# Self-cleaning cat litter box

**Who and why**
For owners who are out all day and don't want to scoop. We make small household appliances and sell them through pet shops. This one has to run down our present assembly lines.

**What it must do**
- Take the clumps out of the litter after each visit and keep them closed in until the owner empties it.
- Hold 5 kg of clumping litter with grains up to 3 x 15 mm.
- Serve cats of 1 to 8 kg and record their weight.
- Never start with a cat inside, and stop when one comes near. One manual stop must work without software (IEC 60335-1).
- Let everything that touches waste be carried off and washed without tools.

**Targets**
- 50,000 a year.
- Within 550 mm wide, 600 deep and 600 high; at most 9 kg empty.
- Entry at least 200 mm across at its narrowest, with its edge no more than 180 mm above the floor.
- No tipping with 80 N on the edge of the entry, even without litter.
- A cycle within 90 seconds, five times a day for five years.
- Room for one cat's waste for a week, about 2.5 L.

**Must fit**
- Our flat waste bag, 550 x 600 mm.
- Our 12 V, 2 A adapter with a 5.5 x 2.1 mm plug; at most 12 W while running.

**Cost**
- Works cost of 55 euros, for a shop price near 250.

**Maker**
We mould plastics and assemble in house. Suppliers nearby do sheet metal, die casting, turning, wire, extrusion, rubber, powder metal, electronics and packaging.

---

**Where the clumps go**

Three loads rule the box: 5 kg of litter that has to be moved, an 8 kg cat standing on that litter (about 130 N together), and the same cat with its weight on the edge of the entry, 80 N far forward.

A rake through an open tray is the cheapest sifter, but its comb and carriage live in wet litter and need guarding from paws. I prefer a closed drum that sifts by turning. Its entry is round and lies on the axis, so it passes no fixed edge that could shear a paw.

The usual place for the waste is a drawer under the drum. A drawer 100 mm high on a 10 mm floor puts the drum's bottom at 110 mm. With the entry at its smallest, 200 mm, and its edge at the 180 mm limit, the drum's radius can only be 170 mm. A 340 mm ball is too short for an 8 kg cat. So the bin rides inside the drum, above the cat, and turns with it. The drum can then be 480 mm across, with its axis 280 mm up and the entry's edge at 280 - 125 = 155 mm.

The drum turns 160 degrees anticlockwise, seen from the front. The litter runs onto a sieve on the left and falls through 7 x 24 mm slots into a pocket behind it. The clumps stay on the sieve, which ends up at a 70 degree slope, and slide down a chute into the bin. The bin's lid leans 22 degrees at home, so after 160 degrees it lies within 2 degrees of level, mouth up. The drum then returns, runs 30 degrees past home to level the bed, and comes back.

The cost aim allows one motor, so the bin's flap works by gravity. A steel rod 50 mm above its hinge line moves its centre of gravity, and it shuts once the drum has come back 57 degrees. The liner is soft TPE, 1.6 mm thick, with a 141 g steel washer under it. Upside down, the washer pulls the bowl inside out and peels off what sticks.

**Carrying a ball that must lift off**

A single rear bearing would leave the front open, but drum, litter and cat weigh about 17 kg, and 171 N at 0.27 m puts 46 N m into a 3 mm shell. Four acetal rollers, 39 degrees each side of the bottom, carry the drum instead, each with 171 / (4 x cos 39) = 55 N. They stand before and behind the widest band, so the domes locate the drum lengthwise.

Rollers alone don't stop it tipping, because they push to within 20 mm of the middle of a round drum and so resist little. The cat on the entry's edge acts 234.5 mm ahead of that middle and gives 18.8 N m. A 40 mm trunnion at the rear, 271 mm behind the middle, takes it with up to 70 N in an eye of the rear cover. The eye is a slot with 1 mm of room up and down, so the rollers alone set the gear mesh. The owner draws the drum forward and lifts it off. No wire crosses to it, so it can be rinsed whole.

**Turning 5 kg of litter**

Lifted level with the axis, the litter's centre lies about 170 mm out: 49 N x 0.17 m = 8.3 N m. Even with all of it against the shell the need is 49 x 0.237 = 11.6 N m.

Driving two of the rollers would save a gear, but they press with only 59 N together, and 8.3 N m asks 35 N at the rim. That needs a friction coefficient of 0.6 on dusty plastic. I use a ring gear of 160 teeth and a pinion of 16, module 2.5. A bought 12 V worm gearmotor gives 1.4 N m at 12 rpm; through 10:1 at 90% that is about 12.5 N m at 7.2 degrees a second. The worm holds the drum without a brake. Five years come to 9,125 cycles of 53 seconds' turning, or 134 hours; whether the brushed motor lasts that long is to be asked of its supplier.

At the 25 N m peak the teeth carry 125 N. The pinion's root is on average 3.9 mm thick, and with the load at the tip of a 6.5 mm tooth its stress is 6 x 125 x 6.5 / (15 x 3.9²) = 21 MPa, a third of acetal's yield stress. The sharp corners at the root, fatigue and the 2 mm rim under the teeth aren't in that sum and must be worked out. Inside it a sintered steel hub bears on the shaft's flat, and passes the torque to the acetal over a 14 mm hexagon. The gears have 1.5 mm of root clearance for grit and for the scatter of large mouldings.

**Making it**

At 50,000 a year every plastic piece earns a mould. The drum's shells, the hatch, the base and its rear cover are ABS, 3 mm thick; most other walls are 2.4 mm, and ribs and bosses are drafted. The drum splits into left and right shells, which keeps the whole pocket in the left one; the front ring and ring gear tie the halves together. PP serves for the bin, sieve, flap and pocket wall, which get wet; the bin's lid and the pocket wall also flex at their snaps. The motor bracket is stamped from 2 mm galvanised steel. Keypad and sensor hood are pressed silicone.

The liner's hem hooks over a hoop, and both lie in a groove under an eave, so that urine runs into the bowl and stays off the seam under the cat.

**Knowing where the cat is**

Four bought 50 kg load cells over the feet weigh the whole box, 20.6 kg with litter and the largest cat. An infrared pair behind the front window looks for a cat coming near. Two magnets of opposite poles in the ring gear tell one Hall sensor home from dump, which is cheaper than an encoder. A third magnet, in the hatch, closes a reed sensor, and no cycle starts without it. Either key cuts the motor's supply in hardware. By itself that would last only while the key is down, so one key also sets a holding circuit on the main board, without software, that keeps the motor off until the owner presses the other.

The leads to the front run in clips over the floor's ribs. Those to the base top have service loops, so they can be plugged in while it is held above the floor.

**Putting it together**

Feet, cells, rollers, drive and main board go onto the base floor from above. The top, with its panel and rear cover, is plugged in and screwed on from beneath. In the drum, the liner, pocket wall and sieve go into the left shell, then the hatch with the bin; the right shell closes over them, and the rings and trunnion follow. In use, the hatch lifts out with the bin after a 7 mm push on its latch. The sieve unhooks and pulls off by hand.

**Against the brief**

The model below doesn't yet have the change I ask for to the bin's lid, which holds up its release.

- Size: met, 480 x 520 x 520 mm within 550 x 600 x 600 mm.
- Mass: to be weighed. I reckon with 7.6 kg, the mass of the nearest model of this kind.
- Entry: met. Litter guard to opposite edge is 103 + 125 = 228 mm; the edge is 155 mm up.
- Tipping: met by calculation, to be tested. 80 N acts 84.5 mm ahead of the front feet, 6.8 N m; the empty box resists with 75 N x 0.15 m = 11.3 N m. A cat that lands there presses harder than one that stands, and feet 20 mm further back would leave only 9.7 N m against 8.4 N m. The panel board is notched to make room for the right foot's load cell.
- Litter: 5 kg isn't yet shown to be within the drive's torque. Litter alone may ask 11.6 of its 12.5 N m, so the whole turn has to be worked out with a full bin and friction. The full slots are wider and longer than a 3 x 15 mm grain; sifting is to be tested.
- Cycle: met by calculation. 380 degrees take 53 seconds, which leaves 37 for pauses.
- Five years' life: to be tested.
- Power: the motor takes 12 V x 0.75 A = 9 W, leaving 3 W for the boards; to be tested.
- Adapter: met, with a 5.5 x 2.1 mm socket; at most 1.5 A for the motor and about 0.2 A for the boards stay within 2 A.
- Bag: met. Its girth of 1,100 mm folds over a rim of 1,032 mm.
- The keys' stop without software: met, as the holding circuit keeps the motor off after the key is let go.
- Keeping the clumps closed in, carrying an 8 kg cat, weighing a 1 kg cat, never starting with a cat inside, stopping for a cat, and the standard: to be tested.
- Recording the weights: not shown; the main board's memory and software have to be worked out.
- Present assembly lines: unknown. Their stations and pace have to be asked for.
- Washing: met; drum, sieve and bin come off without tools.
- A week's waste: missed if it heaps. I estimate 2.9 L clear of the open flap when level, but 2.1 L when heaped. A deeper bin would take the cat's headroom. Still, the lid must sit lower with its flap, and the pocket wall end lower to suit: the missing 0.4 L over the rim's 7 dm² asks at least 6 mm, and a filling test has to settle how much more. It must also show that the pocket, which now keeps 6.1 L, still holds the 5.7 L of clean litter, and that the bin still lifts out past the hatch's brackets.
- Cost: not costed; it must be priced against the 55 euros before release. One motor, a gravity flap, moulded gears and magnets in place of an encoder serve it.

Three more weak spots stay open. Only the pinch of the lid holds the bag up, and its grip has yet to be calculated. Renewing the liner or pocket wall means unscrewing the drum; the maker must say whether that will do. The rollers run over the hatch's lower edge, so its seat on the shells has to stay true, which a sum of tolerances and wear must show.

design.py (build123d, millimetres) builds the pieces and their assembly, and ends with product, the parts list, where each made piece names the folder of its shop programs. Its other words: bodies: what moves as one, the first standing still; joins: how the copies of a body hold; joints: a tree, each at 0 in the pose drawn; after: joints that move first; holds_by: the pair that keeps a setting, or hand, or load; stops: copies that meet at the end of a range; couples: gears, screws, belts and cables; springs: their two ends; cables: drawn only; order: each copy with the way it comes from, and how far; show: about six seconds of the product at work; comes_out: pulls right out; limbs: a latch, tab or flap that bends as part of its piece; carries: the load of its use; yearly: how many are made in a year; spec: the ratings, loads, sizes and flows of such a product; turn: leaves its place by turning; drives: what moves each axis; tools: tool points with their payload. Part 1 of 3:

FILE: design.py
"""Self-cleaning cat litter box: a sifting drum with its own waste bin, turning on rollers in a weighing base."""

import math
from functools import cache

from build123d import *


def sin(degrees):
    return math.sin(math.radians(degrees))


def cos(degrees):
    return math.cos(math.radians(degrees))


def tan(degrees):
    return math.tan(math.radians(degrees))


def polar(r, degrees):
    """(x, z) about the drum's axis, anticlockwise from three o'clock."""
    return r * cos(degrees), r * sin(degrees)


def leg(hypotenuse, *others):
    return math.sqrt(hypotenuse**2 - sum(v * v for v in others))


# Mouldings and their screws
SIDES = (-1, 1)
FAR = 700  # beyond every piece
DRAFT = 0.6  # ribs, bosses and hidden walls
SHELL_T, WALL_T, RIB_T = 3, 2.4, 1.6  # outer skins, inner walls, ribs
SHELL_R, ROOT_R, RIB_R = SHELL_T / 2, WALL_T / 2, RIB_T / 2  # inside corners: half the wall
SHUT_OFF = 4  # where steel shuts on steel
BOSS_D, PILOT_D, CLEAR_D = 6, 2.4, 3.4  # for ISO 7049 ST2.9 thread-forming screws
SCREW_D, SHORT_SCREW, LONG_SCREW = 2.9, 9.5, 13
PRESS = 0.08  # steel pins in plastic, besides their knurl or grooves
PLAY = 0.3  # running and slip fits

# Drum. Its pieces are drawn about its centre.
AXIS_Z = 280
DRUM_R = 240
BAND = 20  # half the straight band between the two domes
INNER_R = DRUM_R - SHELL_T
ENTRY_R = 125
NECK_R, NECK_Y = 127.8, -220.3  # opening in the shells, and the ledge behind it
LAP_T, LAP_L, LAP_PLAY = 1.4, 3, 0.15  # tongue along the seam
SEAM_LUGS = [(y, s * z) for y, z in ((-224.5, 135), (183.5, 184)) for s in SIDES]  # (y, z), under the rings
LUG_L, LUG_T = 11.5, 2.5  # threaded and clamped side of a seam lug
KEEL_SCREWS = [(s * 44, -233) for s in SIDES]  # (y, z), sunk into the seam under the cat
KEEL_LUG_T, KEEL_CHANNEL_W, KEEL_WALL_T = 5, 6.4, 1.7
RING_SCREW_ANGLES = range(0, 360, 60)
FRONT_SCREW_R, FRONT_SEAT_Y = 135, -227
GEAR_SCREW_R, GEAR_SEAT_Y = 182, 189
CLOCK_ANGLE, CLOCK_D = 30, 4  # pin that clocks the ring gear
KEY_Z, KEY_W, KEY_H = -36, 2.4, 2  # key that clocks the entry trim

# Front ring and entry trim
RING_R, RING_EDGE_T, RING_BEVEL = 199.5, 1, 6
RING_GAP = 0.2  # over the shells
BLEND_R, COLLAR_R = 163, 143
COLLAR_Y, FACE_Y = -229, -234.5
TAB_T, TAB_W = 2, 12  # screw tabs of the front ring
TRIM_T, TRIM_EDGE_R = 2.4, 3.2
TUBE_Y = -208  # inner end of the entry tube
BARB, BARB_Z = 0.8, (80, 100)  # four barbs that catch behind the shells
GUARD_R, GUARD_FROM, GUARD_TO, GUARD_CORNER_R = 103, 80, 191, 7
GUARD_Y = -200

# Ring gear and pinion
MODULE, GEAR_TEETH, PINION_TEETH, PRESSURE_ANGLE = 2.5, 160, 16, 20
SHIFT, ROOT_CLEAR = 0.3, 1.5  # deep roots and thin teeth: the drum may lie 1.5 low or 1 high on its rollers
GEAR_BACKLASH, PINION_BACKLASH = 0.65, 0.25
GEAR_W, GEAR_WEB_T, SKIRT_R, GEAR_BORE_R = 15, 3, 194.6, 169
GEAR_BACK_Y = GEAR_SEAT_Y + GEAR_WEB_T
RATIO = GEAR_TEETH / PINION_TEETH
PINION_Z = AXIS_Z - MODULE * (GEAR_TEETH + PINION_TEETH) / 2
PINION_W, PINION_RIM_R, PINION_WEB_T, PINION_SLEEVE_D = 18, 14.6, 3, 20
HUB_AF, HUB_L, HUB_PLAY = 14, 20, 0.06  # steel hexagon in the pinion
PINION_Y = GEAR_BACK_Y - (GEAR_W + PINION_W) / 2
MAGNET_D, MAGNET_T, MAGNET_R = 10, 3, 186
DUMP_TURN, LEVEL_TURN = 160, -30  # drum angles that empty the sieve and level the bed
MAGNET_ANGLES = (270, 270 - DUMP_TURN)  # home north out, dump south out

# Trunnion and rear cover. The rollers carry the drum; the cover's eye keeps it from slewing and tipping.
TRUNNION_D, TRUNNION_Y, TRUNNION_SEAT_Y, LEAD_IN = 40, (262, 280.5), 271, 3
TRUNNION_SCREWS = [(sx * 8.5, sz * 8.5) for sx in SIDES for sz in SIDES]
EYE_Y, EYE_T, EYE_SLOT = 263.5, 2, 1.4  # an upright slot, so that the rollers alone set the mesh
COVER_R, COVER_Y, COVER_DOME_R, COVER_CORNER_R = 208, (153, 285.5), 400, 40
SOLE_Y, GUSSET_X, GUSSET_H = 200, 40, 62  # the cover's foot on the deck
COVER_SCREWS = [(s * x, y) for x, y in ((98, 208), (GUSSET_X + 6.5, 232)) for s in SIDES]  # at the rim and at the back wall, so that the cover neither sways nor rocks
COVER_PEG_D, COVER_PEGS = 4, [(s * 70, 210) for s in SIDES]
REED_D, REED_L, REED_Y, REED_ANGLE = 2.7, 10, 154, 145  # MK20 reed sensor in the cover's rim
REED_LEAD_D, REED_GROOVE_L, SPIGOT_AT, SPIGOT_BORE = 2, 46, (-64, 226), 8  # the way of its lead and plug
REED_CLIP_ANGLES, REED_CLIP_R, REED_CLIP_Y = (155, 180, 205, 225), COVER_R - 6, 212  # slotted ribs that hold the lead off drum and gear
REED_CLIP_L, REED_CLIP_H, REED_SLOT_W, REED_SLOT_L = 12, 28, 1.8, 5.5  # the slot pinches the lead's jacket

# Hatch and latch
HATCH_ANGLE, HATCH_Z, HATCH_Y, SEAM_GAP = 65, 85, 151, 0.6
HATCH_SLIDE, HATCH_LIFT = 75, 190  # the way that hatch and bin come out
LEDGE_W, LEDGE_ROOT, LEDGE_R = 7, 2.5, INNER_R - 0.05  # the hatch's seat in the left shell
SILL_Z, SILL_W, SILL_T = 78, 14, 2.6  # rib behind the edge that the rollers cross
TOE_T, TOE_L, TOE_NOSE = 3, 18, 10  # the hatch hooks behind that rib over each track
SEATS = [(x, s * y, z) for x, y, z in ((91, 69.5, 204), (83, 125, 186)) for s in SIDES]  # brackets in the right shell
SEAT_T, SEAT_H, SEAT_L = 2.6, 16, 50
APRON_X, APRON_END_X, APRON_H = (96, 80.5), -60, 10  # the hatch's apron, at the middle and at the ends
GRIP_X, GRIP_W, GRIP_L = -45, 26, 66  # hand hole over the full bin's centre of gravity
HATCH_MAGNET_D, HATCH_MAGNET_R, HATCH_MAGNET_Y = 15, 194.5, 139
MAGNET_POCKET_H = 36  # from the magnet's lower edge up into the hatch's skin
WELL_X, WELL_L, WELL_W, WELL_Z = 54, 48, 39, 210  # finger well
LATCH_TAIL_X, LATCH_TIP_X, LATCH_W, LATCH_T, LATCH_TRAVEL = 24, 104.5, 24, 3.8, 7
LATCH_RAMP, LATCH_LAND, LATCH_FIN_T = 9, 0.6, 2  # the bolt's lead-in at 45 degrees
THUMB_X, THUMB_T, THUMB_W, THUMB_H = 59, 3, 20, 18
CATCH_X, CATCH_RIBS_Y = 100, (-9, 0, 9)  # ribs in the right shell that the bolt goes under
KEEPER_Z = WELL_Z - LATCH_T - 0.4
KEEPER_SCREWS, KEEPER_RIB_H = [(WELL_X, s * 26) for s in SIDES], 8
SPRING_X, SPRING_D, SPRING_WIRE, SPRING_COILS = 31, 4, 0.45, 14
SPRING_FITTED, SPRING_FREE, SPRING_POST = 20, 24, 3

# Waste bin, bag frame and flap. The bin is a bucket under the hatch, and the bag frame is its lid.
# The lid leans; a runs along it and h square to it, from the drum's axis.
BIN_TILT, BIN_H, BIN_T, BIN_R = 22, 98, 2, INNER_R - 0.5
RIM_H = BIN_H + WALL_T
BIN_LEFT, BIN_RIGHT, BIN_Y, BIN_CORNER_R = (-168, -140), 110, 137, 20  # a at the middle and at the ends
BIN_RECESSES = [(65, 100, 72, 192), (-56, 56, 76, 201)]  # (x, length, width, z) under the latch and the hand hole
BIN_SCREWS, BIN_CUP_D = [(x, s * 95, z) for x, z in ((-125, 176), (25, 212)) for s in SIDES], 8
PLUG_H, PLUG_T, PLUG_PLAY = 9, 1.8, 0.15  # the lid's lip pinches the bag in the rim
CLASPS = [(BIN_LEFT[0], 0, 90), *((a, s * BIN_Y, 90 - 90 * s) for a in (-106, 58) for s in SIDES)]  # (a, y, turn) of the lid's loops
CLASP_W, CLASP_H, CLASP_BAR, CLASP_PAD_W, CLASP_PAD_T = 29, 17, 7, 16, 1.2  # each snaps over a pad on the bin
HINGE_PIN_D, HINGE_PIN_L, KNUCKLE_D, KNUCKLE_L = 3, 20, 7.4, 9  # ISO 8745, grooved in the fixed eye
FLAP_A, FLAP_H, FLAP_L, FLAP_Y, FLAP_LAP = -19, BIN_H - 4.2, 81, 124, 4
FLAP_R = RIM_H + WALL_T - FLAP_H  # rolled edge round the hinge
FLAP_OPEN, FLAP_HANG = 80, 57  # its stop, and where its weight leaves it at the dump
FLAP_EAR_T, FLAP_LIP_H, FLAP_RIB_A, FLAP_RIB_H, LID_RIB_A = 3, 5, -8, 12, 43
MOUTH_RIB_A, MOUTH_RIB_H = -110, 20  # keeps the lid close on the pocket wall when the clean litter lies on it
ROD_D, ROD_L, ROD_HEAD = 5, 120, (7, 1.5)  # ballast, knurled under its head
ROD_A, ROD_H, STALK_W, STALK_T = -11.5, 50, 9, 4.2  # high over the hinge, it shuts the flap before the waste slides back

# Sieve and pocket wall. The wall is a chute that leads the clumps to the bin, and keeps the clean litter behind it.
SIEVE_X = -105
SIEVE_Z, SIEVE_FRONT_Y, SIEVE_OPEN = -50, -196, 152.2
SIEVE_TOP, SIEVE_BAND = 4, 14  # its edge and its first slots, under the hinge
SLOT_W, SLOT_L, SLOT_WEB, SIEVE_MARGIN = 7, 24, 3, 6  # passes grains of 3 x 15
SIEVE_RIBS_Y, SIEVE_RIB_ROWS, SIEVE_RIB_H = range(-160, 161, 40), (0, 2, 4), 12
PIVOT_Y, PIVOT_D, PIVOT_FLAT, PIVOT_LUG_T = 120, 6, 3.4, 3  # flatted, so that the raised sieve pulls off
SLEEVE_D, SLEEVE_L, SLEEVE_PLAY = 11, 10, 0.4
FIN_Y, FIN_Z, FIN_T, FIN_W = 165, (-112, -14), 3, 30  # two spring fins, whose hooks hold the sieve shut
HOOK_H, HOOK_L, HOOK_BARB, HOOK_TRAVEL = 14, 10, 2.5, 4.5
HOOK_X = SIEVE_X + WALL_T / 2 + 0.1  # the barbs' backs
WALL_X, WALL_FOOT_Z, WALL_R = SIEVE_X - WALL_T / 2 - PLAY, SIEVE_Z - 9, INNER_R - 0.5
CHUTE_X, CHUTE_Z, CHEEK_ANGLES = -126, 5, (38, 47)  # the chute's floor, and its front and rear cheek
SHOULDER_X, SHOULDER_Z, WING_X, WING_Z = -100, 30, -72, 83  # the wall beside the chute, and beside the bin
JAMB_Y, JAMB_ANGLE, JAMB_W = -196.6, 20, 6  # behind the guard, it shuts the pocket off from the entry
WALL_BACK_Y = 233  # a flat on the rear rim, where the gate's vestige stands clear of the shell
WALL_RIBS_Z, WALL_RIB_X = (-14, 36), -144
STANDOFF_D, STANDOFFS = 11.5, [(x, s * y, z) for x, y, z in ((-172, 150, -32), (-128, 175, 95)) for s in SIDES]

# Liner. Its hem hooks over the frame, and both lie in a groove of the shells; r and w are across and above its rim.
LINER_RIM_Z, LINER_TILT = -128, 2.2
LINER_T, LINER_FLAT_Z, LINER_R, LINER_Y = 1.6, -227, 188, 5.4  # Shore A 50
FILL_Z, FILL_MARK_X, FILL_MARK_L = -147, 20, 28  # 5.7 L; the pocket keeps 6.1 L at the dump
LINER_SQUEEZE, RIDGE_W, FRAME_W, FRAME_H = 0.5, 2.4, 6, 4  # a ridge on the hem seals against the eave
FRAME_TOP = -LINER_SQUEEZE - LINER_T
EAVE_R, EAVE_T, EAVE_TAPER, EAVE_CLEAR = 187, 1.2, 3, 3
WEIGHT_D, WEIGHT_BORE, WEIGHT_T, BUTTON_T = 72, 25, 5, 2.5  # ISO 7093 M24 washer

# Base
BASE_W, BASE_FRONT_Y, BASE_Z, DECK_Z, BASE_DRAFT, FRONT_CORNER_R = 436, -214.5, 6, 102, 3.5, 100
BASE_BACK_Y, BACK_CORNER_R = 255, 150
BROW_Z, SLOPE, CROWN_R, EDGE_R = 29, 45, 112, 2.5
BROW_Y = BASE_FRONT_Y + (BROW_Z - BASE_Z) * tan(BASE_DRAFT)
CRADLE_R, CRADLE_FRONT = 252, 38
TROUGH_R, TROUGH_Y = 207, 198  # clears the ring gear
PINION_GAP_W, PINION_GAP_Y, KERB_H = 46, (171, 195.5), 1.5
FLOOR_TOP = BASE_Z + SHELL_T
FLOOR_RIM_H, FLOOR_RIB_H, BEAM_H, BEAM_X = 6, 12, 28, (132.5, 179.5)
FLOOR_RIBS_X, FLOOR_RIBS_Y = (-85, -32, 32, 85), (-153, -107, -73, -25, 25, 73, 129, 162, 213)
BASE_SCREWS = [(s * x, y, z) for x, y, z in ((50, -183, 40), (193, -73, 82), (193, 73, 86), (136, 203, 86)) for s in SIDES]
TOWER_D = 12.5
CRADLE_RIBS_Y, CRADLE_RIB_H, CRADLE_RIB_Z = (-118, -48, -9, 45, 100), 9, 36
DRAIN_D, DRAIN_Y, SOUND_HOLE_D = 12, PINION_Y + PINION_W / 2, 4  # the drain passes the motor bracket's foot and the floor

# Rollers
ROLLER_D, ROLLER_ANGLE = 26, 39
ROLLER_W, ROLLER_HUB_L, ROLLER_Y, ROLLER_PIN_D, ROLLER_PIN_L = 14, 15, 73, 5, 24
TRACK_Y = ROLLER_Y - ROLLER_W / 4  # the dome runs on the middle of the roller's inner flank
FLANK = math.degrees(math.asin((TRACK_Y - BAND) / DRUM_R))
TRACK_R, TREAD_R = DRUM_R * cos(FLANK), ROLLER_D / 2 - ROLLER_W / 4 * tan(FLANK)
ROLLER_X, ROLLER_DROP = polar(TRACK_R + TREAD_R, 90 - ROLLER_ANGLE)
ROLLER_Z = AXIS_Z - ROLLER_DROP
ROLLERS = [(sx * ROLLER_X, sy * ROLLER_Y) for sy in SIDES for sx in SIDES]
PEDESTAL_Z, PEDESTAL_L, PEDESTAL_W, CHEEK_T = 62, 32, 28, 3.6

# Drive
SHAFT_D, SHAFT_FLAT, MOTOR_FACE_Y = 8, 7, 207.5  # 5840 worm gearmotor
GEARBOX_X, GEARBOX_L, GEARBOX_H, GEARBOX_T, CAN_D, CAN_L = -20, 58, 40, 32, 31, 57
MOTOR_HOLES = [(x, z) for x in (-12, 28) for z in (-14, 14)]  # M4 on 40 x 28
SHAFT_L, SHAFT_FLAT_L = MOTOR_FACE_Y - PINION_Y - PINION_WEB_T, 24
BRACKET_T, BRACKET_BEND_R, BRACKET_Z, BRACKET_X, BRACKET_TOP_Z, BRACKET_FRONT_Y = 2, 2, 22, (-38, 50), 82, 175
BRACKET_CORNER_R, M4_CLEAR_D, SHAFT_CLEAR_D = 4, 4.5, 12.2
BRACKET_SCREWS = [(x, y) for x in (-31, 43) for y in (181, 195)]

# Weighing feet
FEET = [(s * 156, y) for y in (-150, 152) for s in SIDES]  # the front pair far forward, against tipping
PAD_D, PAD_T, FOOT_D, FOOT_FLANGE_W, FOOT_TOP_Z = 20, 3, 22, 31, 11.8
CELL_W, CELL_T, CELL_H, TONGUE_W = 34, 2.5, 7.8, 24  # 50 kg half-bridge cell
CELL_TOP_Z = FOOT_TOP_Z + CELL_H
HOLDER_SCREW_Y, HOLDER_W, HOLDER_L = 21.5, 38, 54

# Panel: (x, distance up the slope)
WINDOW_W, WINDOW_S, WINDOW_BORDER, WINDOW_SINK = 39, 27, 3, 0.6
WINDOW_FLANGE, WINDOW_T, WINDOW_SCREW_X, SENSOR_DEPTH = (56, 44), 2, 23.5, 16
OPTICS, HOOD_BORE, HOOD_T, HOOD_SQUEEZE = [(s * 8.5, -4) for s in SIDES], 10, 1.4, 0.4  # emitter and receiver, each in its own tube
LAMP_D, LAMPS = 6.4, [(90, 20), (90, 35.5), (90, 51), (102, 51)]
PILOT_LAMP_D, PILOT_LAMP = 2.4, (126, 35.5)
KEY_D, KEY_PROUD, KEYS = 14, 0.6, [(131, 20), (147, 35.5)]
KEY_PLAN = KEY_D, KEY_D * cos(SLOPE)
KEY_TRAVEL, WEB_T, WEB_H, WEB_W = 0.55, 0.6, 3.6, 1  # each key stands on a thin web
LENS_Z, LENS_T, LENS_SCREW = 30.2, 2, (101, -190)
MAT_T, MAT_D, MAT_POSTS = 1.2, 20, [(142.5, -198), (135.5, -189)]
SWITCH_H, SWITCH_GAP = 1.6, 0.2  # B3U-1000P, which closes 0.15 further down

# Boards: outlines and holes about each board's origin
BOARD_T, BOARD_HOLE_D = 1.6, 3.2
MAIN_AT, MAIN_SIZE = (-82, 160, 25), (72, 116)
MAIN_HOLES = [(sx * 31, sy * 53) for sx in SIDES for sy in SIDES]
MAIN_PLUGS = {"motor": (-16, 51), "hatch": (-4.5, 51), "inlet": (6.7, 51.5), "hall": (21, 51), "cell 1": (-30, -40), "cell 2": (-30, -28), "cell 3": (-30, -16), "cell 4": (-30, -4), "panel": (-11, -51), "infrared": (12, -51)}
BEEPER = (-21, 18)  # under the main board
PANEL_AT = (120, -186, 25.4)
PANEL_OUTLINE = [(-50, -21), (16, -21), (51, -6), (51, 7), (9, 7), (9, 26), (-50, 26)]  # notched round the right front load cell
PANEL_HOLES, PANEL_PLUG = [(-44, -12), (-6, -11), (45, 1)], (-3, 20)
PANEL_TOP = PANEL_AT[2] + BOARD_T
HALL_AT, HALL_SIZE, HALL_HOLES, HALL_PLUG = (0, 213, 87), (50, 22), [(-20, 3), (20, 3)], (0, 5)
SENSOR_SIZE, SENSOR_PLUG = (56, 30), (0, 10)
PANEL_CORES = ["+3V3", "GND", "KEY2", "KEY1", "PILOT", "LAMP4", "LAMP3", "LAMP2", "LAMP1"]  # JST PH, pin for pin at both ends
HALL_CORES, SENSOR_CORES = ["+3V3", "GND", "HALL"], ["+3V3", "GND", "EMIT", "ECHO"]
JACK_X, JACK_Y, JACK_Z, JACK_D, JACK_TAB_W, JACK_TAB_T = -52, 249.5, 28, 8, 29, 2.6  # 5.5 x 2.1 barrel socket, M8 x 1
CLIPS = [(s * FLOOR_RIBS_X[-1], FLOOR_RIBS_Y[k]) for s in SIDES for k in (1, 3, 5)]  # cable forks on the ribs


def across(y):
    """Sketch plane in (x, z), facing the front."""
    return Plane.XZ.offset(-y)


def beside(x):
    """Sketch plane in (y, z), facing right."""
    return Plane.YZ.offset(x)


def level(z):
    return Plane.XY.offset(z)


def bin_floor(h, rise=0):
    """Sketch plane in (a, y), parallel to the bin's lid."""
    return Plane((0, 0, rise), x_dir=(cos(BIN_TILT), 0, sin(BIN_TILT)), z_dir=(-sin(BIN_TILT), 0, cos(BIN_TILT))).offset(h)


def on_floor(a, h):
    """(x, z) of a place given along and square to the bin's lid."""
    return a * cos(BIN_TILT) - h * sin(BIN_TILT), a * sin(BIN_TILT) + h * cos(BIN_TILT)


def liner_rim(w=0):
    """Sketch plane about the middle of the liner's rim."""
    return Plane((0, LINER_Y, LINER_RIM_Z + LINER_Y * tan(LINER_TILT)), x_dir=(1, 0, 0), z_dir=(0, -sin(LINER_TILT), cos(LINER_TILT))).offset(w)


def on_slope(x, s):
    return x, BROW_Y + s * cos(SLOPE), BROW_Z + s * sin(SLOPE)


def on_dome(radius, r):
    """(r, y) on the front dome of that radius."""
    return r, -BAND - leg(radius, r)


def ring_place(r, angle, y):
    x, z = polar(r, angle)
    return x, y, z


WINDOW_PLANE = Plane(on_slope(0, WINDOW_S), x_dir=(1, 0, 0), z_dir=(0, -sin(SLOPE), cos(SLOPE)))
FLAP_X, FLAP_Z = on_floor(FLAP_A, FLAP_H)
MOUTH_RIGHT_X = on_floor(FLAP_A + (FLAP_R - (BIN_H - FLAP_H) * cos(FLAP_OPEN)) / sin(FLAP_OPEN), BIN_H)[0]  # the open flap leans on this edge
MOUTH_LEFT_X = on_floor(FLAP_A - FLAP_L + FLAP_LAP, RIM_H)[0]


@cache
def barrel(radius):
    """The drum's form at any radius: two domes and the band between them."""
    with BuildPart() as form:
        with BuildSketch(Plane.YZ):
            SlotCenterToCenter(2 * BAND, 2 * radius)
            split(bisect_by=Plane.XZ, keep=Keep.TOP)
        revolve(axis=Axis.Y)
    return form.part


@cache
def layer(outer, inner):
    with BuildPart() as skin:
        add(barrel(outer))
        add(barrel(inner), mode=Mode.SUBTRACT)
    return skin.part


def rod(start, way, d, length, draft=0):
    """A round from start along way, widening by its draft."""
    place = Plane(start, z_dir=way)
    return Solid.make_cone(d / 2, d / 2 + length * tan(draft), length, place) if draft else Solid.make_cylinder(d / 2, length, place)


def boss(end, way, length, d=BOSS_D, hole=PILOT_D, hole_draft=DRAFT):
    """A cored boss from its free end toward the wall that carries it."""
    with BuildPart() as tube:
        add(rod(end, way, d, length, DRAFT))
        add(rod(end, way, hole, length, -hole_draft), mode=Mode.SUBTRACT)
    return tube.part


def blade(plane, length, thickness, height):
    """A rib on a plane, thinning toward its free edge."""
    with BuildPart() as rib:
        with BuildSketch(plane):
            Rectangle(length, thickness)
        extrude(amount=height, taper=DRAFT)
    return rib.part


def span(xs=(-FAR, FAR), ys=(-FAR, FAR), zs=(-FAR, FAR)):
    """The room between limits."""
    return Solid.make_box(*(abs(b - a) for a, b in (xs, ys, zs)), Plane((min(xs), min(ys), min(zs))))


def inside_corners(part):
    """The edges at which two faces meet in a sharp inside corner."""
    sides = {}
    for face in part.faces():
        for edge in face.edges():
            sides.setdefault(edge, []).append(face)

    def sharp(edge):
        at, (one, other) = edge @ 0.5, (sides[edge][k] for k in (0, -1))
        wedge = one.normal_at(at) - other.normal_at(at)
        return wedge.length > 2 * sin(10) and other.distance_to(at + wedge / 10) < other.distance_to(at - wedge / 10)

    return ShapeList(sides).filter_by(sharp)


def roots(part, room):
    """Where walls, ribs and bosses stand on the skin round a room, but for the ends of pilot holes."""
    skin = room.shell()
    return inside_corners(part).filter_by(lambda e: skin.distance_to(e @ 0.5) < 0.01 and not (e.is_closed and e.length < math.pi * (PILOT_D + 1.5)))


def hatch_opening(inset=0):
    with BuildPart() as opening:
        with BuildSketch(Plane.XZ):
            low, shift = HATCH_Z + inset, inset / sin(HATCH_ANGLE)
            Polygon((-FAR, low), (low / tan(HATCH_ANGLE) - shift, low), (FAR / tan(HATCH_ANGLE) - shift, FAR), (-FAR, FAR), align=None)
        extrude(amount=HATCH_Y - inset, both=True)
    return opening.part


def round_rim(*section):
    """A section in (r, w), run all round the liner's rim."""
    with BuildPart() as ring:
        with BuildSketch(across(BAND)) as profile:
            Polygon(*section, align=None)
        revolve(axis=Axis((0, BAND, 0), (0, 0, 1)), revolution_arc=180)
        extrude(across(BAND) * profile.sketch_local, 2 * BAND, dir=(0, -1, 0))
        add(ring.part.rotate(Axis.Z, 180))
    return liner_rim().location * ring.part


def groove_rib(tip_r, face_r, face_w, way):
    """One side of the liner's groove. Its face passes through (face_r, face_w), and it lies above that or below."""
    slope = way * tan(EAVE_TAPER)
    tip_w = face_w + (face_r - tip_r) * slope
    reach = LINER_R + 18 - tip_r
    return round_rim((tip_r, tip_w), (tip_r + reach, tip_w - reach * slope), (tip_r + reach, tip_w + way * EAVE_T + reach * slope), (tip_r, tip_w + way * EAVE_T))


def seam_band(outer, inner, length):
    """A band along the seam, reaching into the right shell."""
    with BuildPart() as band:
        with BuildSketch(Plane.YZ):
            SlotCenterToCenter(2 * BAND, 2 * outer)
            SlotCenterToCenter(2 * BAND, 2 * inner, mode=Mode.SUBTRACT)
        extrude(amount=length)
    return band.part


def rebated_hollow():
    """The inside of the drum, with the rebate for the tongue."""
    with BuildPart() as hollow:
        with BuildSketch(across(BAND)) as section:
            Circle(INNER_R)
            Rectangle(2 * (LAP_L + PLAY), 2 * (INNER_R + LAP_T + LAP_PLAY))
        extrude(amount=2 * BAND)
        for s in SIDES:
            revolve(section.sketch.split(Plane.XY).moved(Location((0, (s - 1) * BAND, 0))), Axis((0, s * BAND, 0), (-s, 0, 0)), 180)
    return hollow.part


def keel(hand, y, z, start, width):
    """A round-topped run across the drum's bottom, open downward."""
    with BuildPart() as run:
        with BuildSketch(beside(hand * start)):
            with Locations((y, z - 6)):
                SlotCenterToCenter(12, width, rotation=90)
        extrude(amount=80, dir=(hand, 0, 0), taper=-DRAFT)
    return run.part


def keel_channels(hand):
    return [keel(hand, y, z, KEEL_LUG_T if hand > 0 else LUG_L, KEEL_CHANNEL_W) for y, z in KEEL_SCREWS]


def sill():
    """A level rib behind the lower edge of the hatch opening."""
    with BuildPart() as rib:
        add(blade(Plane((-INNER_R + 10, 0, SILL_Z), x_dir=(0, 1, 0), z_dir=(1, 0, 0)), 2 * (HATCH_Y + 12), SILL_T, 80))
        add(barrel(INNER_R).moved(Location((SILL_W, 0, 0))), mode=Mode.SUBTRACT)
    return rib.part


def shell_fittings(hand):
    """What stands inside a shell: the liner's groove, the keel's lugs, the sill, the latch's catch and the pocket wall's bosses."""
    with BuildPart() as fittings:
        add(groove_rib(EAVE_R, LINER_R + FRAME_W / 2, 0, 1))
        add(groove_rib(LINER_R + 2 * PLAY, LINER_R + FRAME_W, FRAME_TOP - FRAME_H, -1))
        split(bisect_by=Plane.YZ, keep=Keep.TOP if hand > 0 else Keep.BOTTOM)
        add([keel(hand, y, z, 0, KEEL_CHANNEL_W + 2 * KEEL_WALL_T) for y, z in KEEL_SCREWS])
        if hand < 0:
            add(sill())
            add([boss(end, (-1, 0, 0), 34) for end in STANDOFFS])
        else:
            for y in CATCH_RIBS_Y:
                add(blade(Plane((CATCH_X + 14, y, WELL_Z + 5 - 14 * tan(DRAFT)), x_dir=(0, 0, 1), z_dir=(-1, 0, 0)), 10, RIB_T + 0.4, 14))
            # Room for the tongue, under the keel's lugs and behind the groove's ribs
            add(seam_band(DRUM_R + 20, INNER_R - LAP_PLAY, LAP_L + PLAY) & span(zs=(-FAR, LINER_FLAT_Z)), mode=Mode.SUBTRACT)
            add(seam_band(DRUM_R + 20, INNER_R - LAP_PLAY, LAP_L + 2) & span(zs=(FILL_Z, 0)), mode=Mode.SUBTRACT)
        add(barrel(DRUM_R - 1), mode=Mode.INTERSECT)
    return fittings.part


def hatch_ledge():
    """Joggled under the left shell's edges, so that a roller on the hatch bears on the shell."""
    with BuildPart() as ledge:
        add(layer(INNER_R + 1, INNER_R - WALL_T))
        add(hatch_opening(-LEDGE_ROOT), mode=Mode.INTERSECT)
        add(hatch_opening(LEDGE_W), mode=Mode.SUBTRACT)
        add(hatch_opening() - barrel(LEDGE_R), mode=Mode.SUBTRACT)
        split(bisect_by=Plane.YZ, keep=Keep.BOTTOM)
    return ledge.part


def hatch_seats():
    """Brackets under the right shell's edge, level so that they draw."""
    with BuildPart() as seats:
        for x, y, z in SEATS:
            add(blade(Plane((x + SEAT_L, y, z - SEAT_H / 2 + SEAT_L * tan(DRAFT)), x_dir=(0, 0, 1), z_dir=(-1, 0, 0)), SEAT_H, SEAT_T, SEAT_L + 4))
        add(barrel(DRUM_R - 1), mode=Mode.INTERSECT)
    return seats.part


def shell(hand):
    """One half of the drum; hand is -1 for the left and 1 for the right."""
    with BuildPart() as half:
        add(barrel(DRUM_R))
        # Bosses for the front ring, the ring gear and the trunnion
        for angle in (a for a in RING_SCREW_ANGLES if hand * cos(a) > 0):
            add(boss(ring_place(FRONT_SCREW_R, angle, FRONT_SEAT_Y), (0, 1, 0), 14))
            add(boss(ring_place(GEAR_SCREW_R, angle, GEAR_SEAT_Y), (0, -1, 0), 18))
        for x, z in (at for at in TRUNNION_SCREWS if hand * at[0] > 0):
            add(boss((x, TRUNNION_SEAT_Y, z), (0, -1, 0), 13))
        if hand > 0:
            add(rod(ring_place(GEAR_SCREW_R, CLOCK_ANGLE, GEAR_BACK_Y), (0, -1, 0), CLOCK_D - PLAY, 20, DRAFT))
        split(bisect_by=Plane.YZ, keep=Keep.TOP if hand > 0 else Keep.BOTTOM)
        # Seam lugs, each on a web
        with BuildSketch(Plane.YZ):
            for y, z in SEAM_LUGS:
                with Locations(Location((y, z), math.degrees(math.atan2(z, y - math.copysign(BAND, y))))):
                    Circle(BOSS_D / 2)
                    Rectangle(10, WALL_T, align=(Align.MAX, Align.CENTER))
        extrude(amount=hand * (LUG_T if hand > 0 else LUG_L), taper=DRAFT)
        for y, z in SEAM_LUGS:
            add(rod((0, y, z), (hand, 0, 0), CLEAR_D if hand > 0 else PILOT_D, LUG_L, -DRAFT), mode=Mode.SUBTRACT)
        # Lapped seam: tongue on the left, rebate on the right
        add(barrel(INNER_R) if hand < 0 else rebated_hollow(), mode=Mode.SUBTRACT)
        if hand < 0:
            add(seam_band(INNER_R + LAP_T, INNER_R, LAP_L))
        add(shell_fittings(hand))
        # Entry with the ledge for the trim's barbs, key notch and hatch opening
        add(rod((0, -BAND, 0), (0, -1, 0), 2 * NECK_R, FAR), mode=Mode.SUBTRACT)
        add(rod((0, NECK_Y, 0), (0, 1, 0), 2 * (NECK_R + 2 * BARB), SHELL_T), mode=Mode.SUBTRACT)
        if hand < 0:
            add(span((0, -leg(NECK_R, KEY_Z) - KEY_H - 1), (-FAR, -BAND), (KEY_Z - KEY_W / 2 - PLAY, KEY_Z + KEY_W / 2 + PLAY)), mode=Mode.SUBTRACT)
        add(hatch_opening(), mode=Mode.SUBTRACT)
        add(hatch_ledge() if hand < 0 else hatch_seats())
        # The keel screws go in from outside
        add(keel_channels(hand), mode=Mode.SUBTRACT)
        add([rod((0, y, z), (hand, 0, 0), CLEAR_D if hand > 0 else PILOT_D, LUG_L, -DRAFT) for y, z in KEEL_SCREWS], mode=Mode.SUBTRACT)
    return half.part


def make_left_shell():
    return shell(-1)


def make_right_shell():
    return shell(1)


def make_front_ring():
    seat = DRUM_R + RING_GAP
    skin = seat + WALL_T
    edge = on_dome(seat + RING_EDGE_T, RING_R)
    with BuildPart() as ring:
        with BuildSketch():
            with BuildLine():
                lip = Polyline(on_dome(seat, RING_R - 0.6), edge, on_dome(skin, RING_R - RING_BEVEL))
                dome = RadiusArc(lip @ 1, on_dome(skin, BLEND_R), skin)
                blend = TangentArc(dome @ 1, (COLLAR_R, COLLAR_Y + 6), tangent=dome % 1)
                collar = Polyline(blend @ 1, (COLLAR_R - 0.3, COLLAR_Y), (COLLAR_R - 0.3 - WALL_T, COLLAR_Y), (COLLAR_R - WALL_T, COLLAR_Y + 7))
                under = RadiusArc(lip @ 0, on_dome(seat, BLEND_R - 1.6), seat)
                TangentArc(under @ 1, collar @ 1, tangent=under % 1)
            make_face()
        revolve(axis=Axis.Y)
        # Screw tabs, hidden by the trim
        with BuildSketch(across(FRONT_SEAT_Y)):
            with PolarLocations(FRONT_SCREW_R, len(RING_SCREW_ANGLES)):
                with Locations((1, 0)):
                    RectangleRounded(11, TAB_W, 2)
                Circle(CLEAR_D / 2, mode=Mode.SUBTRACT)
        extrude(amount=TAB_T)
    return ring.part


def make_entry_trim():
    flare = (TUBE_Y - FACE_Y) * tan(DRAFT)
    catch_y, crest, land = NECK_Y + 0.1, NECK_R + BARB, NECK_R - 0.05
    outside, back = ENTRY_R + TRIM_T, FACE_Y + TRIM_T
    with BuildPart() as trim:
        with BuildSketch() as section:
            Polygon(
                (ENTRY_R, TUBE_Y), (ENTRY_R + flare, FACE_Y), (COLLAR_R - 0.5, FACE_Y), (COLLAR_R - 0.3, COLLAR_Y), (COLLAR_R - 0.3 - TRIM_T, COLLAR_Y),
                (COLLAR_R - 0.5 - TRIM_T, back), (outside + flare, back), (outside, TUBE_Y), align=None,
            )
            fillet(section.vertices().group_by(Axis.Y)[1], ROOT_R)
            fillet(section.vertices().group_by(Axis.Y)[0], TRIM_EDGE_R)
        revolve(axis=Axis.Y)
        # Barbs, each with a land that centres the trim in the shells, and a pad that fills its shadow under the face
        with BuildPart():
            with BuildSketch() as barb:
                Polygon((outside - 0.2, catch_y), (crest, catch_y), (crest, catch_y + 0.8), (outside - 0.2, catch_y + 7), align=None)
                Polygon((outside - 0.2, COLLAR_Y), (land, COLLAR_Y), (land, catch_y), (outside - 0.2, catch_y), align=None)
                Polygon((outside, FACE_Y + 1), (crest + 2, FACE_Y + 1), (crest + 2, back), (crest + 0.1, back), (crest + 0.05, COLLAR_Y), (outside, COLLAR_Y), align=None)
                fillet(barb.vertices().sort_by_distance((crest, back))[0], ROOT_R)
            revolve(axis=Axis.Y)
            add(Compound([span(zs=[s * z for z in BARB_Z]) for s in SIDES]), mode=Mode.INTERSECT)
        # Litter guard on the side that goes down
        with BuildPart():
            with BuildSketch():
                Polygon((outside - 0.6, TUBE_Y - TRIM_T), (outside - 0.6, TUBE_Y), (GUARD_R - 2, GUARD_Y + TRIM_T), (GUARD_R - 2, GUARD_Y), align=None)
            revolve(axis=Axis.Y)
            with BuildSketch(across(FACE_Y)) as outline:
                with BuildLine():
                    inner = CenterArc((0, 0), GUARD_R, GUARD_FROM + 3, GUARD_TO - GUARD_FROM - 5)
                    outer = CenterArc((0, 0), NECK_R, GUARD_FROM, GUARD_TO - GUARD_FROM)
                    Line(inner @ 0, outer @ 0)
                    Line(inner @ 1, outer @ 1)
                make_face()
                fillet(outline.vertices().sort_by_distance((0, 0, 0))[:2], GUARD_CORNER_R)
            extrude(amount=FACE_Y, mode=Mode.INTERSECT)
        # Round at the guard's root, and the key
        fillet(inside_corners(trim.part).filter_by_position(Axis.Y, TUBE_Y - TRIM_T, TUBE_Y - 1).sort_by(SortBy.LENGTH)[-1], ROOT_R)
        add(blade(Plane((-leg(NECK_R, KEY_Z) - KEY_H / 2 + 0.5, FACE_Y + 2, KEY_Z), x_dir=(1, 0, 0), z_dir=(0, 1, 0)), KEY_H + 1, KEY_W, catch_y - FACE_Y - 4))
    return trim.part


def gear_outline(teeth, shift, backlash, relief, start):
    """Involute teeth, the first at the angle start; relief takes the draft off all round."""
    pitch = MODULE * teeth / 2
    base, tip, root = pitch * cos(PRESSURE_ANGLE), pitch + MODULE * (1 + shift) - relief, pitch - MODULE * (1 - shift) - ROOT_CLEAR - relief
    thickness = MODULE * (math.pi / 2 + 2 * shift * tan(PRESSURE_ANGLE)) - backlash - 2 * relief

    def half_angle(r):
        roll = math.acos(min(base / r, 1))
        return math.degrees(thickness / (2 * pitch) + tan(PRESSURE_ANGLE) - math.radians(PRESSURE_ANGLE) - math.tan(roll) + roll)

    foot = max(root, base)
    radii = (foot, (foot + tip) / 2, tip)
    with BuildLine():
        rise = ThreePointArc(*(polar(r, start - half_angle(r)) for r in radii))
        fall = ThreePointArc(*(polar(r, start + half_angle(r)) for r in radii[::-1]))
        gap = [polar(root, start + half_angle(root)), polar(root, start + 360 / teeth - half_angle(root))]
        if root < base:  # the flanks run on radially under the base circle
            gap = [fall @ 1, *gap, polar(base, start + 360 / teeth - half_angle(base))]
        tooth = [rise, Line(rise @ 1, fall @ 0), fall, *Polyline(*gap).edges()]
    return Face(Wire([part.edge().rotate(Axis.Z, 360 * k / teeth) for k in range(teeth) for part in tooth]))


def make_ring_gear():
    seat = DRUM_R + RING_GAP
    front = BAND + leg(seat, SKIRT_R - 1.4)
    with BuildPart() as gear:
        # Web and skirt: both end close on the shells and centre the ring
        add(rod((0, front, 0), (0, 1, 0), 2 * (SKIRT_R - 0.3), GEAR_BACK_Y - front, DRAFT))
        add(rod((0, GEAR_SEAT_Y, 0), (0, -1, 0), 2 * (SKIRT_R - WALL_T - 0.3), GEAR_SEAT_Y - front, DRAFT), mode=Mode.SUBTRACT)
        add(barrel(seat), mode=Mode.SUBTRACT)
        with BuildSketch(across(GEAR_BACK_Y)):
            with PolarLocations(GEAR_SCREW_R, len(RING_SCREW_ANGLES)):
                Circle(CLEAR_D / 2)
            with Locations(polar(GEAR_SCREW_R, CLOCK_ANGLE)):
                Circle(CLOCK_D / 2 + PLAY / 2)
        extrude(amount=GEAR_WEB_T, mode=Mode.SUBTRACT)
        # A bead and the magnets' cups stand as high as the screw heads
        add(rod((0, GEAR_BACK_Y + MAGNET_T, 0), (0, -1, 0), 2 * (GEAR_BORE_R + WALL_T), MAGNET_T, 1))
        add(rod((0, GEAR_BACK_Y + MAGNET_T, 0), (0, -1, 0), 2 * GEAR_BORE_R, MAGNET_T + GEAR_WEB_T, 1), mode=Mode.SUBTRACT)
        for angle in MAGNET_ANGLES:
            add(boss(ring_place(MAGNET_R, angle, GEAR_BACK_Y + MAGNET_T), (0, -1, 0), MAGNET_T, MAGNET_D + 2 * RIB_T, MAGNET_D + 0.1, 0))
        with BuildPart():
            loft([across(GEAR_BACK_Y - depth) * gear_outline(GEAR_TEETH, -SHIFT, GEAR_BACKLASH, depth * tan(DRAFT), 180 / GEAR_TEETH) for depth in (0, GEAR_W)], ruled=True, clean=False)
            add(rod((0, GEAR_BACK_Y, 0), (0, -1, 0), 2 * (SKIRT_R - 1), GEAR_W), mode=Mode.SUBTRACT, clean=False)
    return gear.part


def shaft_section(play=0):
    with BuildSketch() as section:
        Circle((SHAFT_D + play) / 2)
        with Locations((0, SHAFT_FLAT - SHAFT_D / 2 + play / 2)):
            Rectangle(SHAFT_D, SHAFT_D, align=(Align.CENTER, Align.MIN), mode=Mode.SUBTRACT)
    return section.sketch


def hub_section():
    with BuildSketch() as section:
        RegularPolygon(HUB_AF / 2, 6, major_radius=False)
        fillet(section.vertices(), 1.5)
    return section.sketch


def make_pinion_hub():
    """Drawn where it lies in the pinion. Its D bore is straight, and bears on the shaft's flat over the hub's whole length."""
    with BuildPart() as hub:
        with BuildSketch(level(PINION_WEB_T)):
            add(hub_section())
            add(shaft_section(HUB_PLAY), mode=Mode.SUBTRACT)
        extrude(amount=HUB_L)
        chamfer(hub.faces().sort_by(Axis.Z)[-1].inner_wires()[0].edges(), 0.4)
    return hub.part


def make_pinion():
    """Drawn along z from its front face, with a tooth and the shaft's flat toward +y."""
    with BuildPart() as pinion:
        loft([level(z) * gear_outline(PINION_TEETH, SHIFT, PINION_BACKLASH, z * tan(DRAFT), 90) for z in (0, PINION_W)], ruled=True)
        # Rim and sleeve are cored from behind, and tied by the front web and four ribs
        add(rod((0, 0, PINION_WEB_T), (0, 0, 1), 2 * PINION_RIM_R, PINION_W, 1), mode=Mode.SUBTRACT)
        add(rod((0, 0, PINION_W), (0, 0, -1), PINION_SLEEVE_D, PINION_W - 1, 1))
        for angle in (0, 90):
            add(blade(level(1).rotated((0, 0, angle)), 2 * PINION_RIM_R + 2, RIB_T + 0.3, PINION_W - 4))
        with BuildSketch(level(PINION_WEB_T)):
            add(hub_section())
        extrude(amount=HUB_L, mode=Mode.SUBTRACT)
        add(rod((0, 0, 0), (0, 0, 1), CLEAR_D, PINION_WEB_T), mode=Mode.SUBTRACT)
    return pinion.part


def make_trunnion():
    """Drawn along z from its front edge: a journal with a web for four screws."""
    length, seat = TRUNNION_Y[1] - TRUNNION_Y[0], TRUNNION_SEAT_Y - TRUNNION_Y[0]
    with BuildPart() as trunnion:
        add(rod((0, 0, 0), (0, 0, 1), TRUNNION_D, length - LEAD_IN, -DRAFT))
        add(rod((0, 0, length - LEAD_IN), (0, 0, 1), TRUNNION_D - 2 * (length - LEAD_IN) * tan(DRAFT), LEAD_IN, -25))
        for z, way in ((seat, -1), (seat + WALL_T, 1)):
            add(rod((0, 0, z), (0, 0, way), TRUNNION_D - 2 * WALL_T - 0.6, length, DRAFT), mode=Mode.SUBTRACT)
        with BuildSketch(level(seat)):
            with Locations(*TRUNNION_SCREWS):
                Circle(CLEAR_D / 2)
        extrude(amount=WALL_T, mode=Mode.SUBTRACT)
    return trunnion.part


@cache
def cover_body(inset):
    """The rear cover's form about the drum's axis, or what lies so far under its skin."""
    front, back = COVER_Y
    rim = COVER_R + SHELL_T - inset
    with BuildPart() as body:
        with BuildSketch() as section:
            with Locations((0, back - COVER_DOME_R)):
                Circle(COVER_DOME_R - inset)
            Polygon((0, front), (rim, front), (rim - FAR * tan(1), front + FAR), (0, front + FAR), align=None, mode=Mode.INTERSECT)
            fillet(section.vertices().sort_by(Axis.X)[-2], COVER_CORNER_R - inset)
        revolve(axis=Axis.Y)
    return body.part


def on_cover_wall(y, inward=0):
    """A place on the inside of the cover's rim, in line with the reed sensor."""
    return ring_place(COVER_R - (y - COVER_Y[0]) * tan(1) - inward, REED_ANGLE, y)


REED_WAY = Vector(on_cover_wall(COVER_Y[1])) - Vector(on_cover_wall(COVER_Y[0]))
SOLE_HOLES = [*((at, CLEAR_D) for at in COVER_SCREWS), *((at, COVER_PEG_D + PLAY) for at in COVER_PEGS), (SPIGOT_AT, SPIGOT_BORE + 2 * (RIB_T + PLAY))]


def sole_thickness(y):
    """The sole thickens toward the back by its draft."""
    return SHELL_T + (y - COVER_SCREWS[0][1]) * tan(DRAFT)


def reed_clip():
    """A rib in the cover's corner at three o'clock. The lead is pushed into its slot from the front."""
    floor = REED_CLIP_Y + REED_LEAD_D / 2
    with BuildPart() as clip:
        add(blade(Plane((REED_CLIP_R, floor - REED_SLOT_L + REED_CLIP_H, 0), x_dir=(1, 0, 0), z_dir=(0, -1, 0)), REED_CLIP_L, RIB_T + 0.3, REED_CLIP_H))
        with BuildSketch(Plane((REED_CLIP_R, floor, 0), x_dir=(1, 0, 0), z_dir=(0, -1, 0))):
            Rectangle(REED_SLOT_W, 2 * RIB_T)
        extrude(amount=REED_SLOT_L, taper=-DRAFT, mode=Mode.SUBTRACT)
        chamfer(clip.edges().filter_by(Axis.Z).group_by(Axis.Y)[0].sort_by(Axis.X)[1:3], 0.8)
    return clip.part


def make_rear_cover():
    """Drawn about the drum's axis. Its rim closes round the ring gear, 7 mm from the drum."""
    deck = DECK_Z - AXIS_Z
    back = COVER_Y[1]
    with BuildPart() as cover:
        add(cover_body(0))
        add(cover_body(SHELL_T), mode=Mode.SUBTRACT)
        with BuildPart():
            # Gussets beside the back screws, and the sole
            add([blade(Plane((s * GUSSET_X, back, deck), x_dir=(0, 0, 1), z_dir=(0, -1, 0)), 3 * GUSSET_H, SHELL_T, back - SOLE_Y) for s in SIDES])
            with BuildSketch(Plane.YZ):
                Polygon((SOLE_Y, deck), (back, deck), (back, deck + GUSSET_H + 20), (SOLE_Y, deck + 2 * SHELL_T), align=None)
            extrude(amount=COVER_R, both=True, mode=Mode.INTERSECT)
            with BuildSketch(Plane.YZ):
                Polygon((SOLE_Y, deck), (back, deck), *((y, deck + sole_thickness(y)) for y in (back, SOLE_Y)), align=None)
            extrude(amount=COVER_R, both=True)
            add([reed_clip().rotate(Axis.Y, -angle) for angle in REED_CLIP_ANGLES])
            # Eye for the trunnion
            with BuildPart() as eye:
                for d, taper, mode in ((TRUNNION_D + 2 * (PLAY + EYE_T), -DRAFT, Mode.ADD), (TRUNNION_D + 2 * PLAY, DRAFT, Mode.SUBTRACT)):
                    with BuildSketch(across(EYE_Y)):
                        SlotCenterToCenter(EYE_SLOT, d, rotation=90)
                    extrude(amount=back - EYE_Y, dir=(0, 1, 0), taper=taper, mode=mode)
                chamfer(eye.faces().sort_by(Axis.Y)[0].inner_wires()[0].edges(), 1)
            add(cover_body(SHELL_T / 2), mode=Mode.INTERSECT)
        split(bisect_by=level(deck), keep=Keep.TOP)
        # The rim's feet end in a land
        with BuildSketch(level(deck)):
            land = [(leg(COVER_R - (y - COVER_Y[0]) * tan(1), deck) + 1.5, y) for y in (COVER_Y[0] - 1, SOLE_Y)]
            Polygon(*land, *((-x, y) for x, y in land[::-1]), align=None)
        extrude(amount=SHELL_T, mode=Mode.SUBTRACT)
        add([rod((x, y, deck), (0, 0, 1), d, SHELL_T + 1) for (x, y), d in SOLE_HOLES], mode=Mode.SUBTRACT)
        # Groove for the reed sensor; it narrows, and holds the lead clear of the ring gear
        add(rod(on_cover_wall(COVER_Y[0] - 1, 0.1), REED_WAY, REED_D + PLAY, REED_GROOVE_L, -DRAFT), mode=Mode.SUBTRACT)
    return cover.part


def bin_plan(inset):
    """The bin's rim in (a, y), or what lies so far inside it."""
    with BuildSketch() as plan:
        with BuildLine():
            left = ThreePointArc((BIN_LEFT[1], BIN_Y), (BIN_LEFT[0], 0), (BIN_LEFT[1], -BIN_Y))
            Polyline(left @ 1, (BIN_RIGHT, -BIN_Y), (BIN_RIGHT, BIN_Y), left @ 0)
        make_face()
        fillet(plan.vertices(), BIN_CORNER_R)
        if inset:
            offset(amount=-inset)
    return plan.sketch

def bin_prism(inset, height, draft):
    """Upright walls that stand on the leaning rim, and narrow by their draft."""
    with BuildPart() as prism:
        for rise in (0, height):
            with BuildSketch(bin_floor(RIM_H, rise)):
                add(bin_plan(inset + abs(rise) * tan(draft)))
        loft(ruled=True)
    return prism.part


@cache
def bin_body(inset):
    """The bin's form, or what lies so far under its skin."""
    with BuildPart() as body:
        add(bin_prism(inset, 200, 1))
        add(barrel(BIN_R - inset), mode=Mode.INTERSECT)
        for x, length, width, z in BIN_RECESSES:
            with BuildSketch(level(z - inset)):
                with Locations((x, 0)):
                    RectangleRounded(length + 2 * inset, width + 2 * inset, 6 + inset)
            extrude(amount=DRUM_R - z + inset, taper=-1, mode=Mode.SUBTRACT)
        add([rod((x, y, z - inset), (0, 0, 1), BIN_CUP_D + 2 * inset, 30, 1) for x, y, z in BIN_SCREWS], mode=Mode.SUBTRACT)
    return body.part


def clasp_places():
    """On the outside of the bin's rim, with x along it and y outward."""
    return [Location((on_floor(a, RIM_H)[0], y, on_floor(a, RIM_H)[1]), turn) for a, y, turn in CLASPS]


def clasp_windows():
    """Open through the lid's edge and leaning all round, so that the mould needs no slide."""
    with BuildPart() as window:
        with BuildSketch(level(CLASP_H + 0.1)):
            with Locations((0, WALL_T / 2)):
                Rectangle(CLASP_PAD_W + 1, WALL_T + 0.2)
        extrude(amount=-CLASP_H - 10, taper=-SHUT_OFF)
    return [place * window.part for place in clasp_places()]


def make_waste_bin():
    """A bucket, mouth down under the hatch. It takes a 550 x 600 bag, whose edge is folded over its rim."""
    pad = blade(Plane((0, (CLASP_PAD_T - 1) / 2, -5)), CLASP_PAD_W, CLASP_PAD_T + 1.1, CLASP_H + 5)
    with BuildPart() as bucket:
        add([place * pad for place in clasp_places()])
        split(bisect_by=bin_floor(RIM_H), keep=Keep.TOP)
        add(bin_body(0))
        add(bin_body(BIN_T), mode=Mode.SUBTRACT)
        add([rod(at, (0, 0, -1), CLEAR_D, BIN_T) for at in BIN_SCREWS], mode=Mode.SUBTRACT)
    return bucket.part


def knuckle(plane, length, stalk, turn, d=KNUCKLE_D):
    """A hinge eye on a stalk that points at the angle turn and widens toward its root."""
    with BuildPart() as eye:
        with BuildSketch(plane):
            with Locations(Location((0, 0), turn)):
                Circle(d / 2)
                Polygon((0, -d / 2), (stalk, -d / 2 - stalk * tan(1)), (stalk, d / 2 + stalk * tan(1)), (0, d / 2), align=None)
        extrude(amount=length)
    return eye.part


def hinge_plane(x, y, z):
    """Sketch plane on a hinge line, facing away from the drum's middle; its x is the drum's."""
    return Plane((x, y, z), x_dir=(1, 0, 0), z_dir=(0, math.copysign(1, y), 0))


def clasp_loop():
    """A tab of the lid, with a lead-in at its top."""
    top = CLASP_H + CLASP_BAR
    with BuildPart() as tab:
        add(blade(Plane((0, (WALL_T - 0.8) / 2, -10)), CLASP_W, WALL_T + 1.2, top + 10))
        with BuildSketch(Plane.YZ):
            Polygon((-1, top - 8), (CLASP_PAD_T + 0.1, top), (-1, top), align=None)
        extrude(amount=CLASP_W, both=True, mode=Mode.SUBTRACT)
    return tab.part


def make_bag_frame():
    """The bin's lid. It pinches the bag all round, and carries the mouth and the flap."""
    inset, (rib_x, rib_z), loop = BIN_T + PLUG_PLAY, on_floor(LID_RIB_A, RIM_H), clasp_loop()
    with BuildPart() as lid:
        add(bin_prism(0, -WALL_T / cos(BIN_TILT), 0))
        # Lip inside the bin's rim, tied by a rib
        with BuildPart():
            add(bin_prism(inset, PLUG_H, 2))
            add(bin_prism(inset + PLUG_T, PLUG_H, -1), mode=Mode.SUBTRACT)
            add(blade(Plane((rib_x, 0, rib_z - 1), x_dir=(0, 1, 0)), 2 * (BIN_Y - inset - 1), RIB_T + 0.2, PLUG_H + 3))
        # Rib along the mouth's lower edge, behind the flap's tip; its ends slope down to the lip
        with BuildPart() as rib:
            x, z = on_floor(MOUTH_RIB_A, RIM_H)
            add(blade(Plane((x, 0, z - 1), x_dir=(0, 1, 0)), 2 * (BIN_Y - inset - 1), RIB_T + 0.2, MOUTH_RIB_H + 1))
            chamfer(rib.edges().group_by(Axis.Z)[-1].filter_by(Axis.X), MOUTH_RIB_H - PLUG_H - 1)
        with BuildPart():
            add([place * loop for place in clasp_places()])
            add(bin_prism(-0.1, 2 * CLASP_H, -DRAFT), mode=Mode.SUBTRACT)
            split(bisect_by=bin_floor(BIN_H), keep=Keep.TOP)
        add(clasp_windows(), mode=Mode.SUBTRACT)
        # Mouth, and the eyes for the flap's pins
        add(span((MOUTH_LEFT_X, MOUTH_RIGHT_X), (-FLAP_Y - 1, FLAP_Y + 1)), mode=Mode.SUBTRACT)
        for s in SIDES:
            with BuildPart():
                add(knuckle(hinge_plane(FLAP_X, s * (FLAP_Y + 1), FLAP_Z), KNUCKLE_L, 9, -90 * s))
                split(bisect_by=bin_floor(BIN_H + WALL_T / 2), keep=Keep.BOTTOM)
            add(rod((FLAP_X, s * FLAP_Y, FLAP_Z), (0, s, 0), HINGE_PIN_D - PRESS, KNUCKLE_L + 2), mode=Mode.SUBTRACT)
    return lid.part


def make_flap():
    """Drawn about its hinge, lying level."""
    under, top = FLAP_R - WALL_T, FLAP_R - 0.05
    with BuildPart() as flap:
        with BuildSketch(across(0)):
            Circle(top)
            Circle(under, mode=Mode.SUBTRACT)
            Rectangle(FLAP_R, FLAP_R, align=Align.MIN, mode=Mode.INTERSECT)
            with Locations((0, under)):
                Rectangle(FLAP_L, top - under, align=(Align.MAX, Align.MIN))
        extrude(amount=FLAP_Y, both=True)
        add([blade(Plane((a, 0, top)), 2, 2 * FLAP_Y, height) for a, height in ((1 - FLAP_L, FLAP_LIP_H), (FLAP_RIB_A, FLAP_RIB_H))])
        for s in SIDES:
            add(knuckle(hinge_plane(0, s * (FLAP_Y + 0.5 - FLAP_EAR_T), 0), FLAP_EAR_T, under + 0.4, -90 * s))
            add(rod((0, s * (FLAP_Y - KNUCKLE_L), 0), (0, s, 0), HINGE_PIN_D + PLAY, KNUCKLE_L + 1), mode=Mode.SUBTRACT)
            # Stalk for the ballast rod
            y = s * (ROD_L / 2 - STALK_T / 2 + (ROD_H - top - ROD_HEAD[0] / 2) * tan(DRAFT))
            with BuildPart():
                add(knuckle(hinge_plane(ROD_A, y - s * STALK_T, ROD_H), 2 * STALK_T, ROD_H - top, 90 * s, STALK_W))
                add(blade(Plane((ROD_A, y, top)), 2 * STALK_W, STALK_T, ROD_H), mode=Mode.INTERSECT)
        add(rod((ROD_A, -FLAP_Y, ROD_H), (0, 1, 0), ROD_D - PRESS, 2 * FLAP_Y), mode=Mode.SUBTRACT)
    return flap.part


def make_ballast_rod():
    with BuildPart() as bar:
        Cylinder(ROD_D / 2, ROD_L)
        add(rod((0, 0, ROD_L / 2), (0, 0, 1), *ROD_HEAD))
    return bar.part


TOE_Z = SILL_Z + SILL_T / 2
TOE_X = SILL_W - leg(INNER_R, TRACK_Y + TOE_T / 2 - BAND, TOE_Z) + 0.1  # at the sill's edge
HATCH_MAGNET = ring_place(HATCH_MAGNET_R, REED_ANGLE, HATCH_MAGNET_Y)


def toe(y):
    """A fin whose nose lies behind the sill, along the way that the hatch comes out."""
    low, throat = TOE_Z - TOE_NOSE, HATCH_Z + SEAM_GAP
    tip = TOE_X - TOE_NOSE / tan(HATCH_SLIDE)
    with BuildPart() as fin:
        add(blade(Plane((tip - 1 + TOE_L / 2, y, low + 70), x_dir=(1, 0, 0), z_dir=(0, 0, -1)), TOE_L + 1, TOE_T + 0.6, 70))
        with BuildSketch(across(y)):
            Polygon((tip, low), (TOE_X + (throat - TOE_Z) / tan(HATCH_SLIDE), throat), (tip - 5, throat), (tip - 5, low), align=None)
        extrude(amount=TOE_T, both=True, mode=Mode.SUBTRACT)
    return fin.part


def hatch_apron():
    """A wall that stiffens the hatch where it lies on the right shell's brackets."""
    reach = HATCH_Y - LEDGE_W - PLAY - ROOT_R
    with BuildSketch() as plan:
        with BuildLine():
            right = ThreePointArc((APRON_X[1], -reach), (APRON_X[0], 0), (APRON_X[1], reach))
            Polyline(right @ 1, (-DRUM_R, reach), (-DRUM_R, -reach), right @ 0)
        make_face()
    with BuildPart() as apron:
        extrude(level(DRUM_R) * plan.sketch, -80, taper=DRAFT)
        extrude(level(DRUM_R) * offset(plan.sketch, -SHELL_T, mode=Mode.PRIVATE), -80, taper=-DRAFT, mode=Mode.SUBTRACT)
        add(layer(DRUM_R - 1, INNER_R - APRON_H), mode=Mode.INTERSECT)
        add(span((APRON_END_X, FAR)), mode=Mode.INTERSECT)
        add([span((0, FAR), (y - SEAT_T, y + SEAT_T), (0, z)) for _, y, z in SEATS], mode=Mode.SUBTRACT)
        add(span((0, FAR), (-LATCH_W / 2 - 1, LATCH_W / 2 + 1), (0, WELL_Z + PLAY)), mode=Mode.SUBTRACT)
    return apron.part
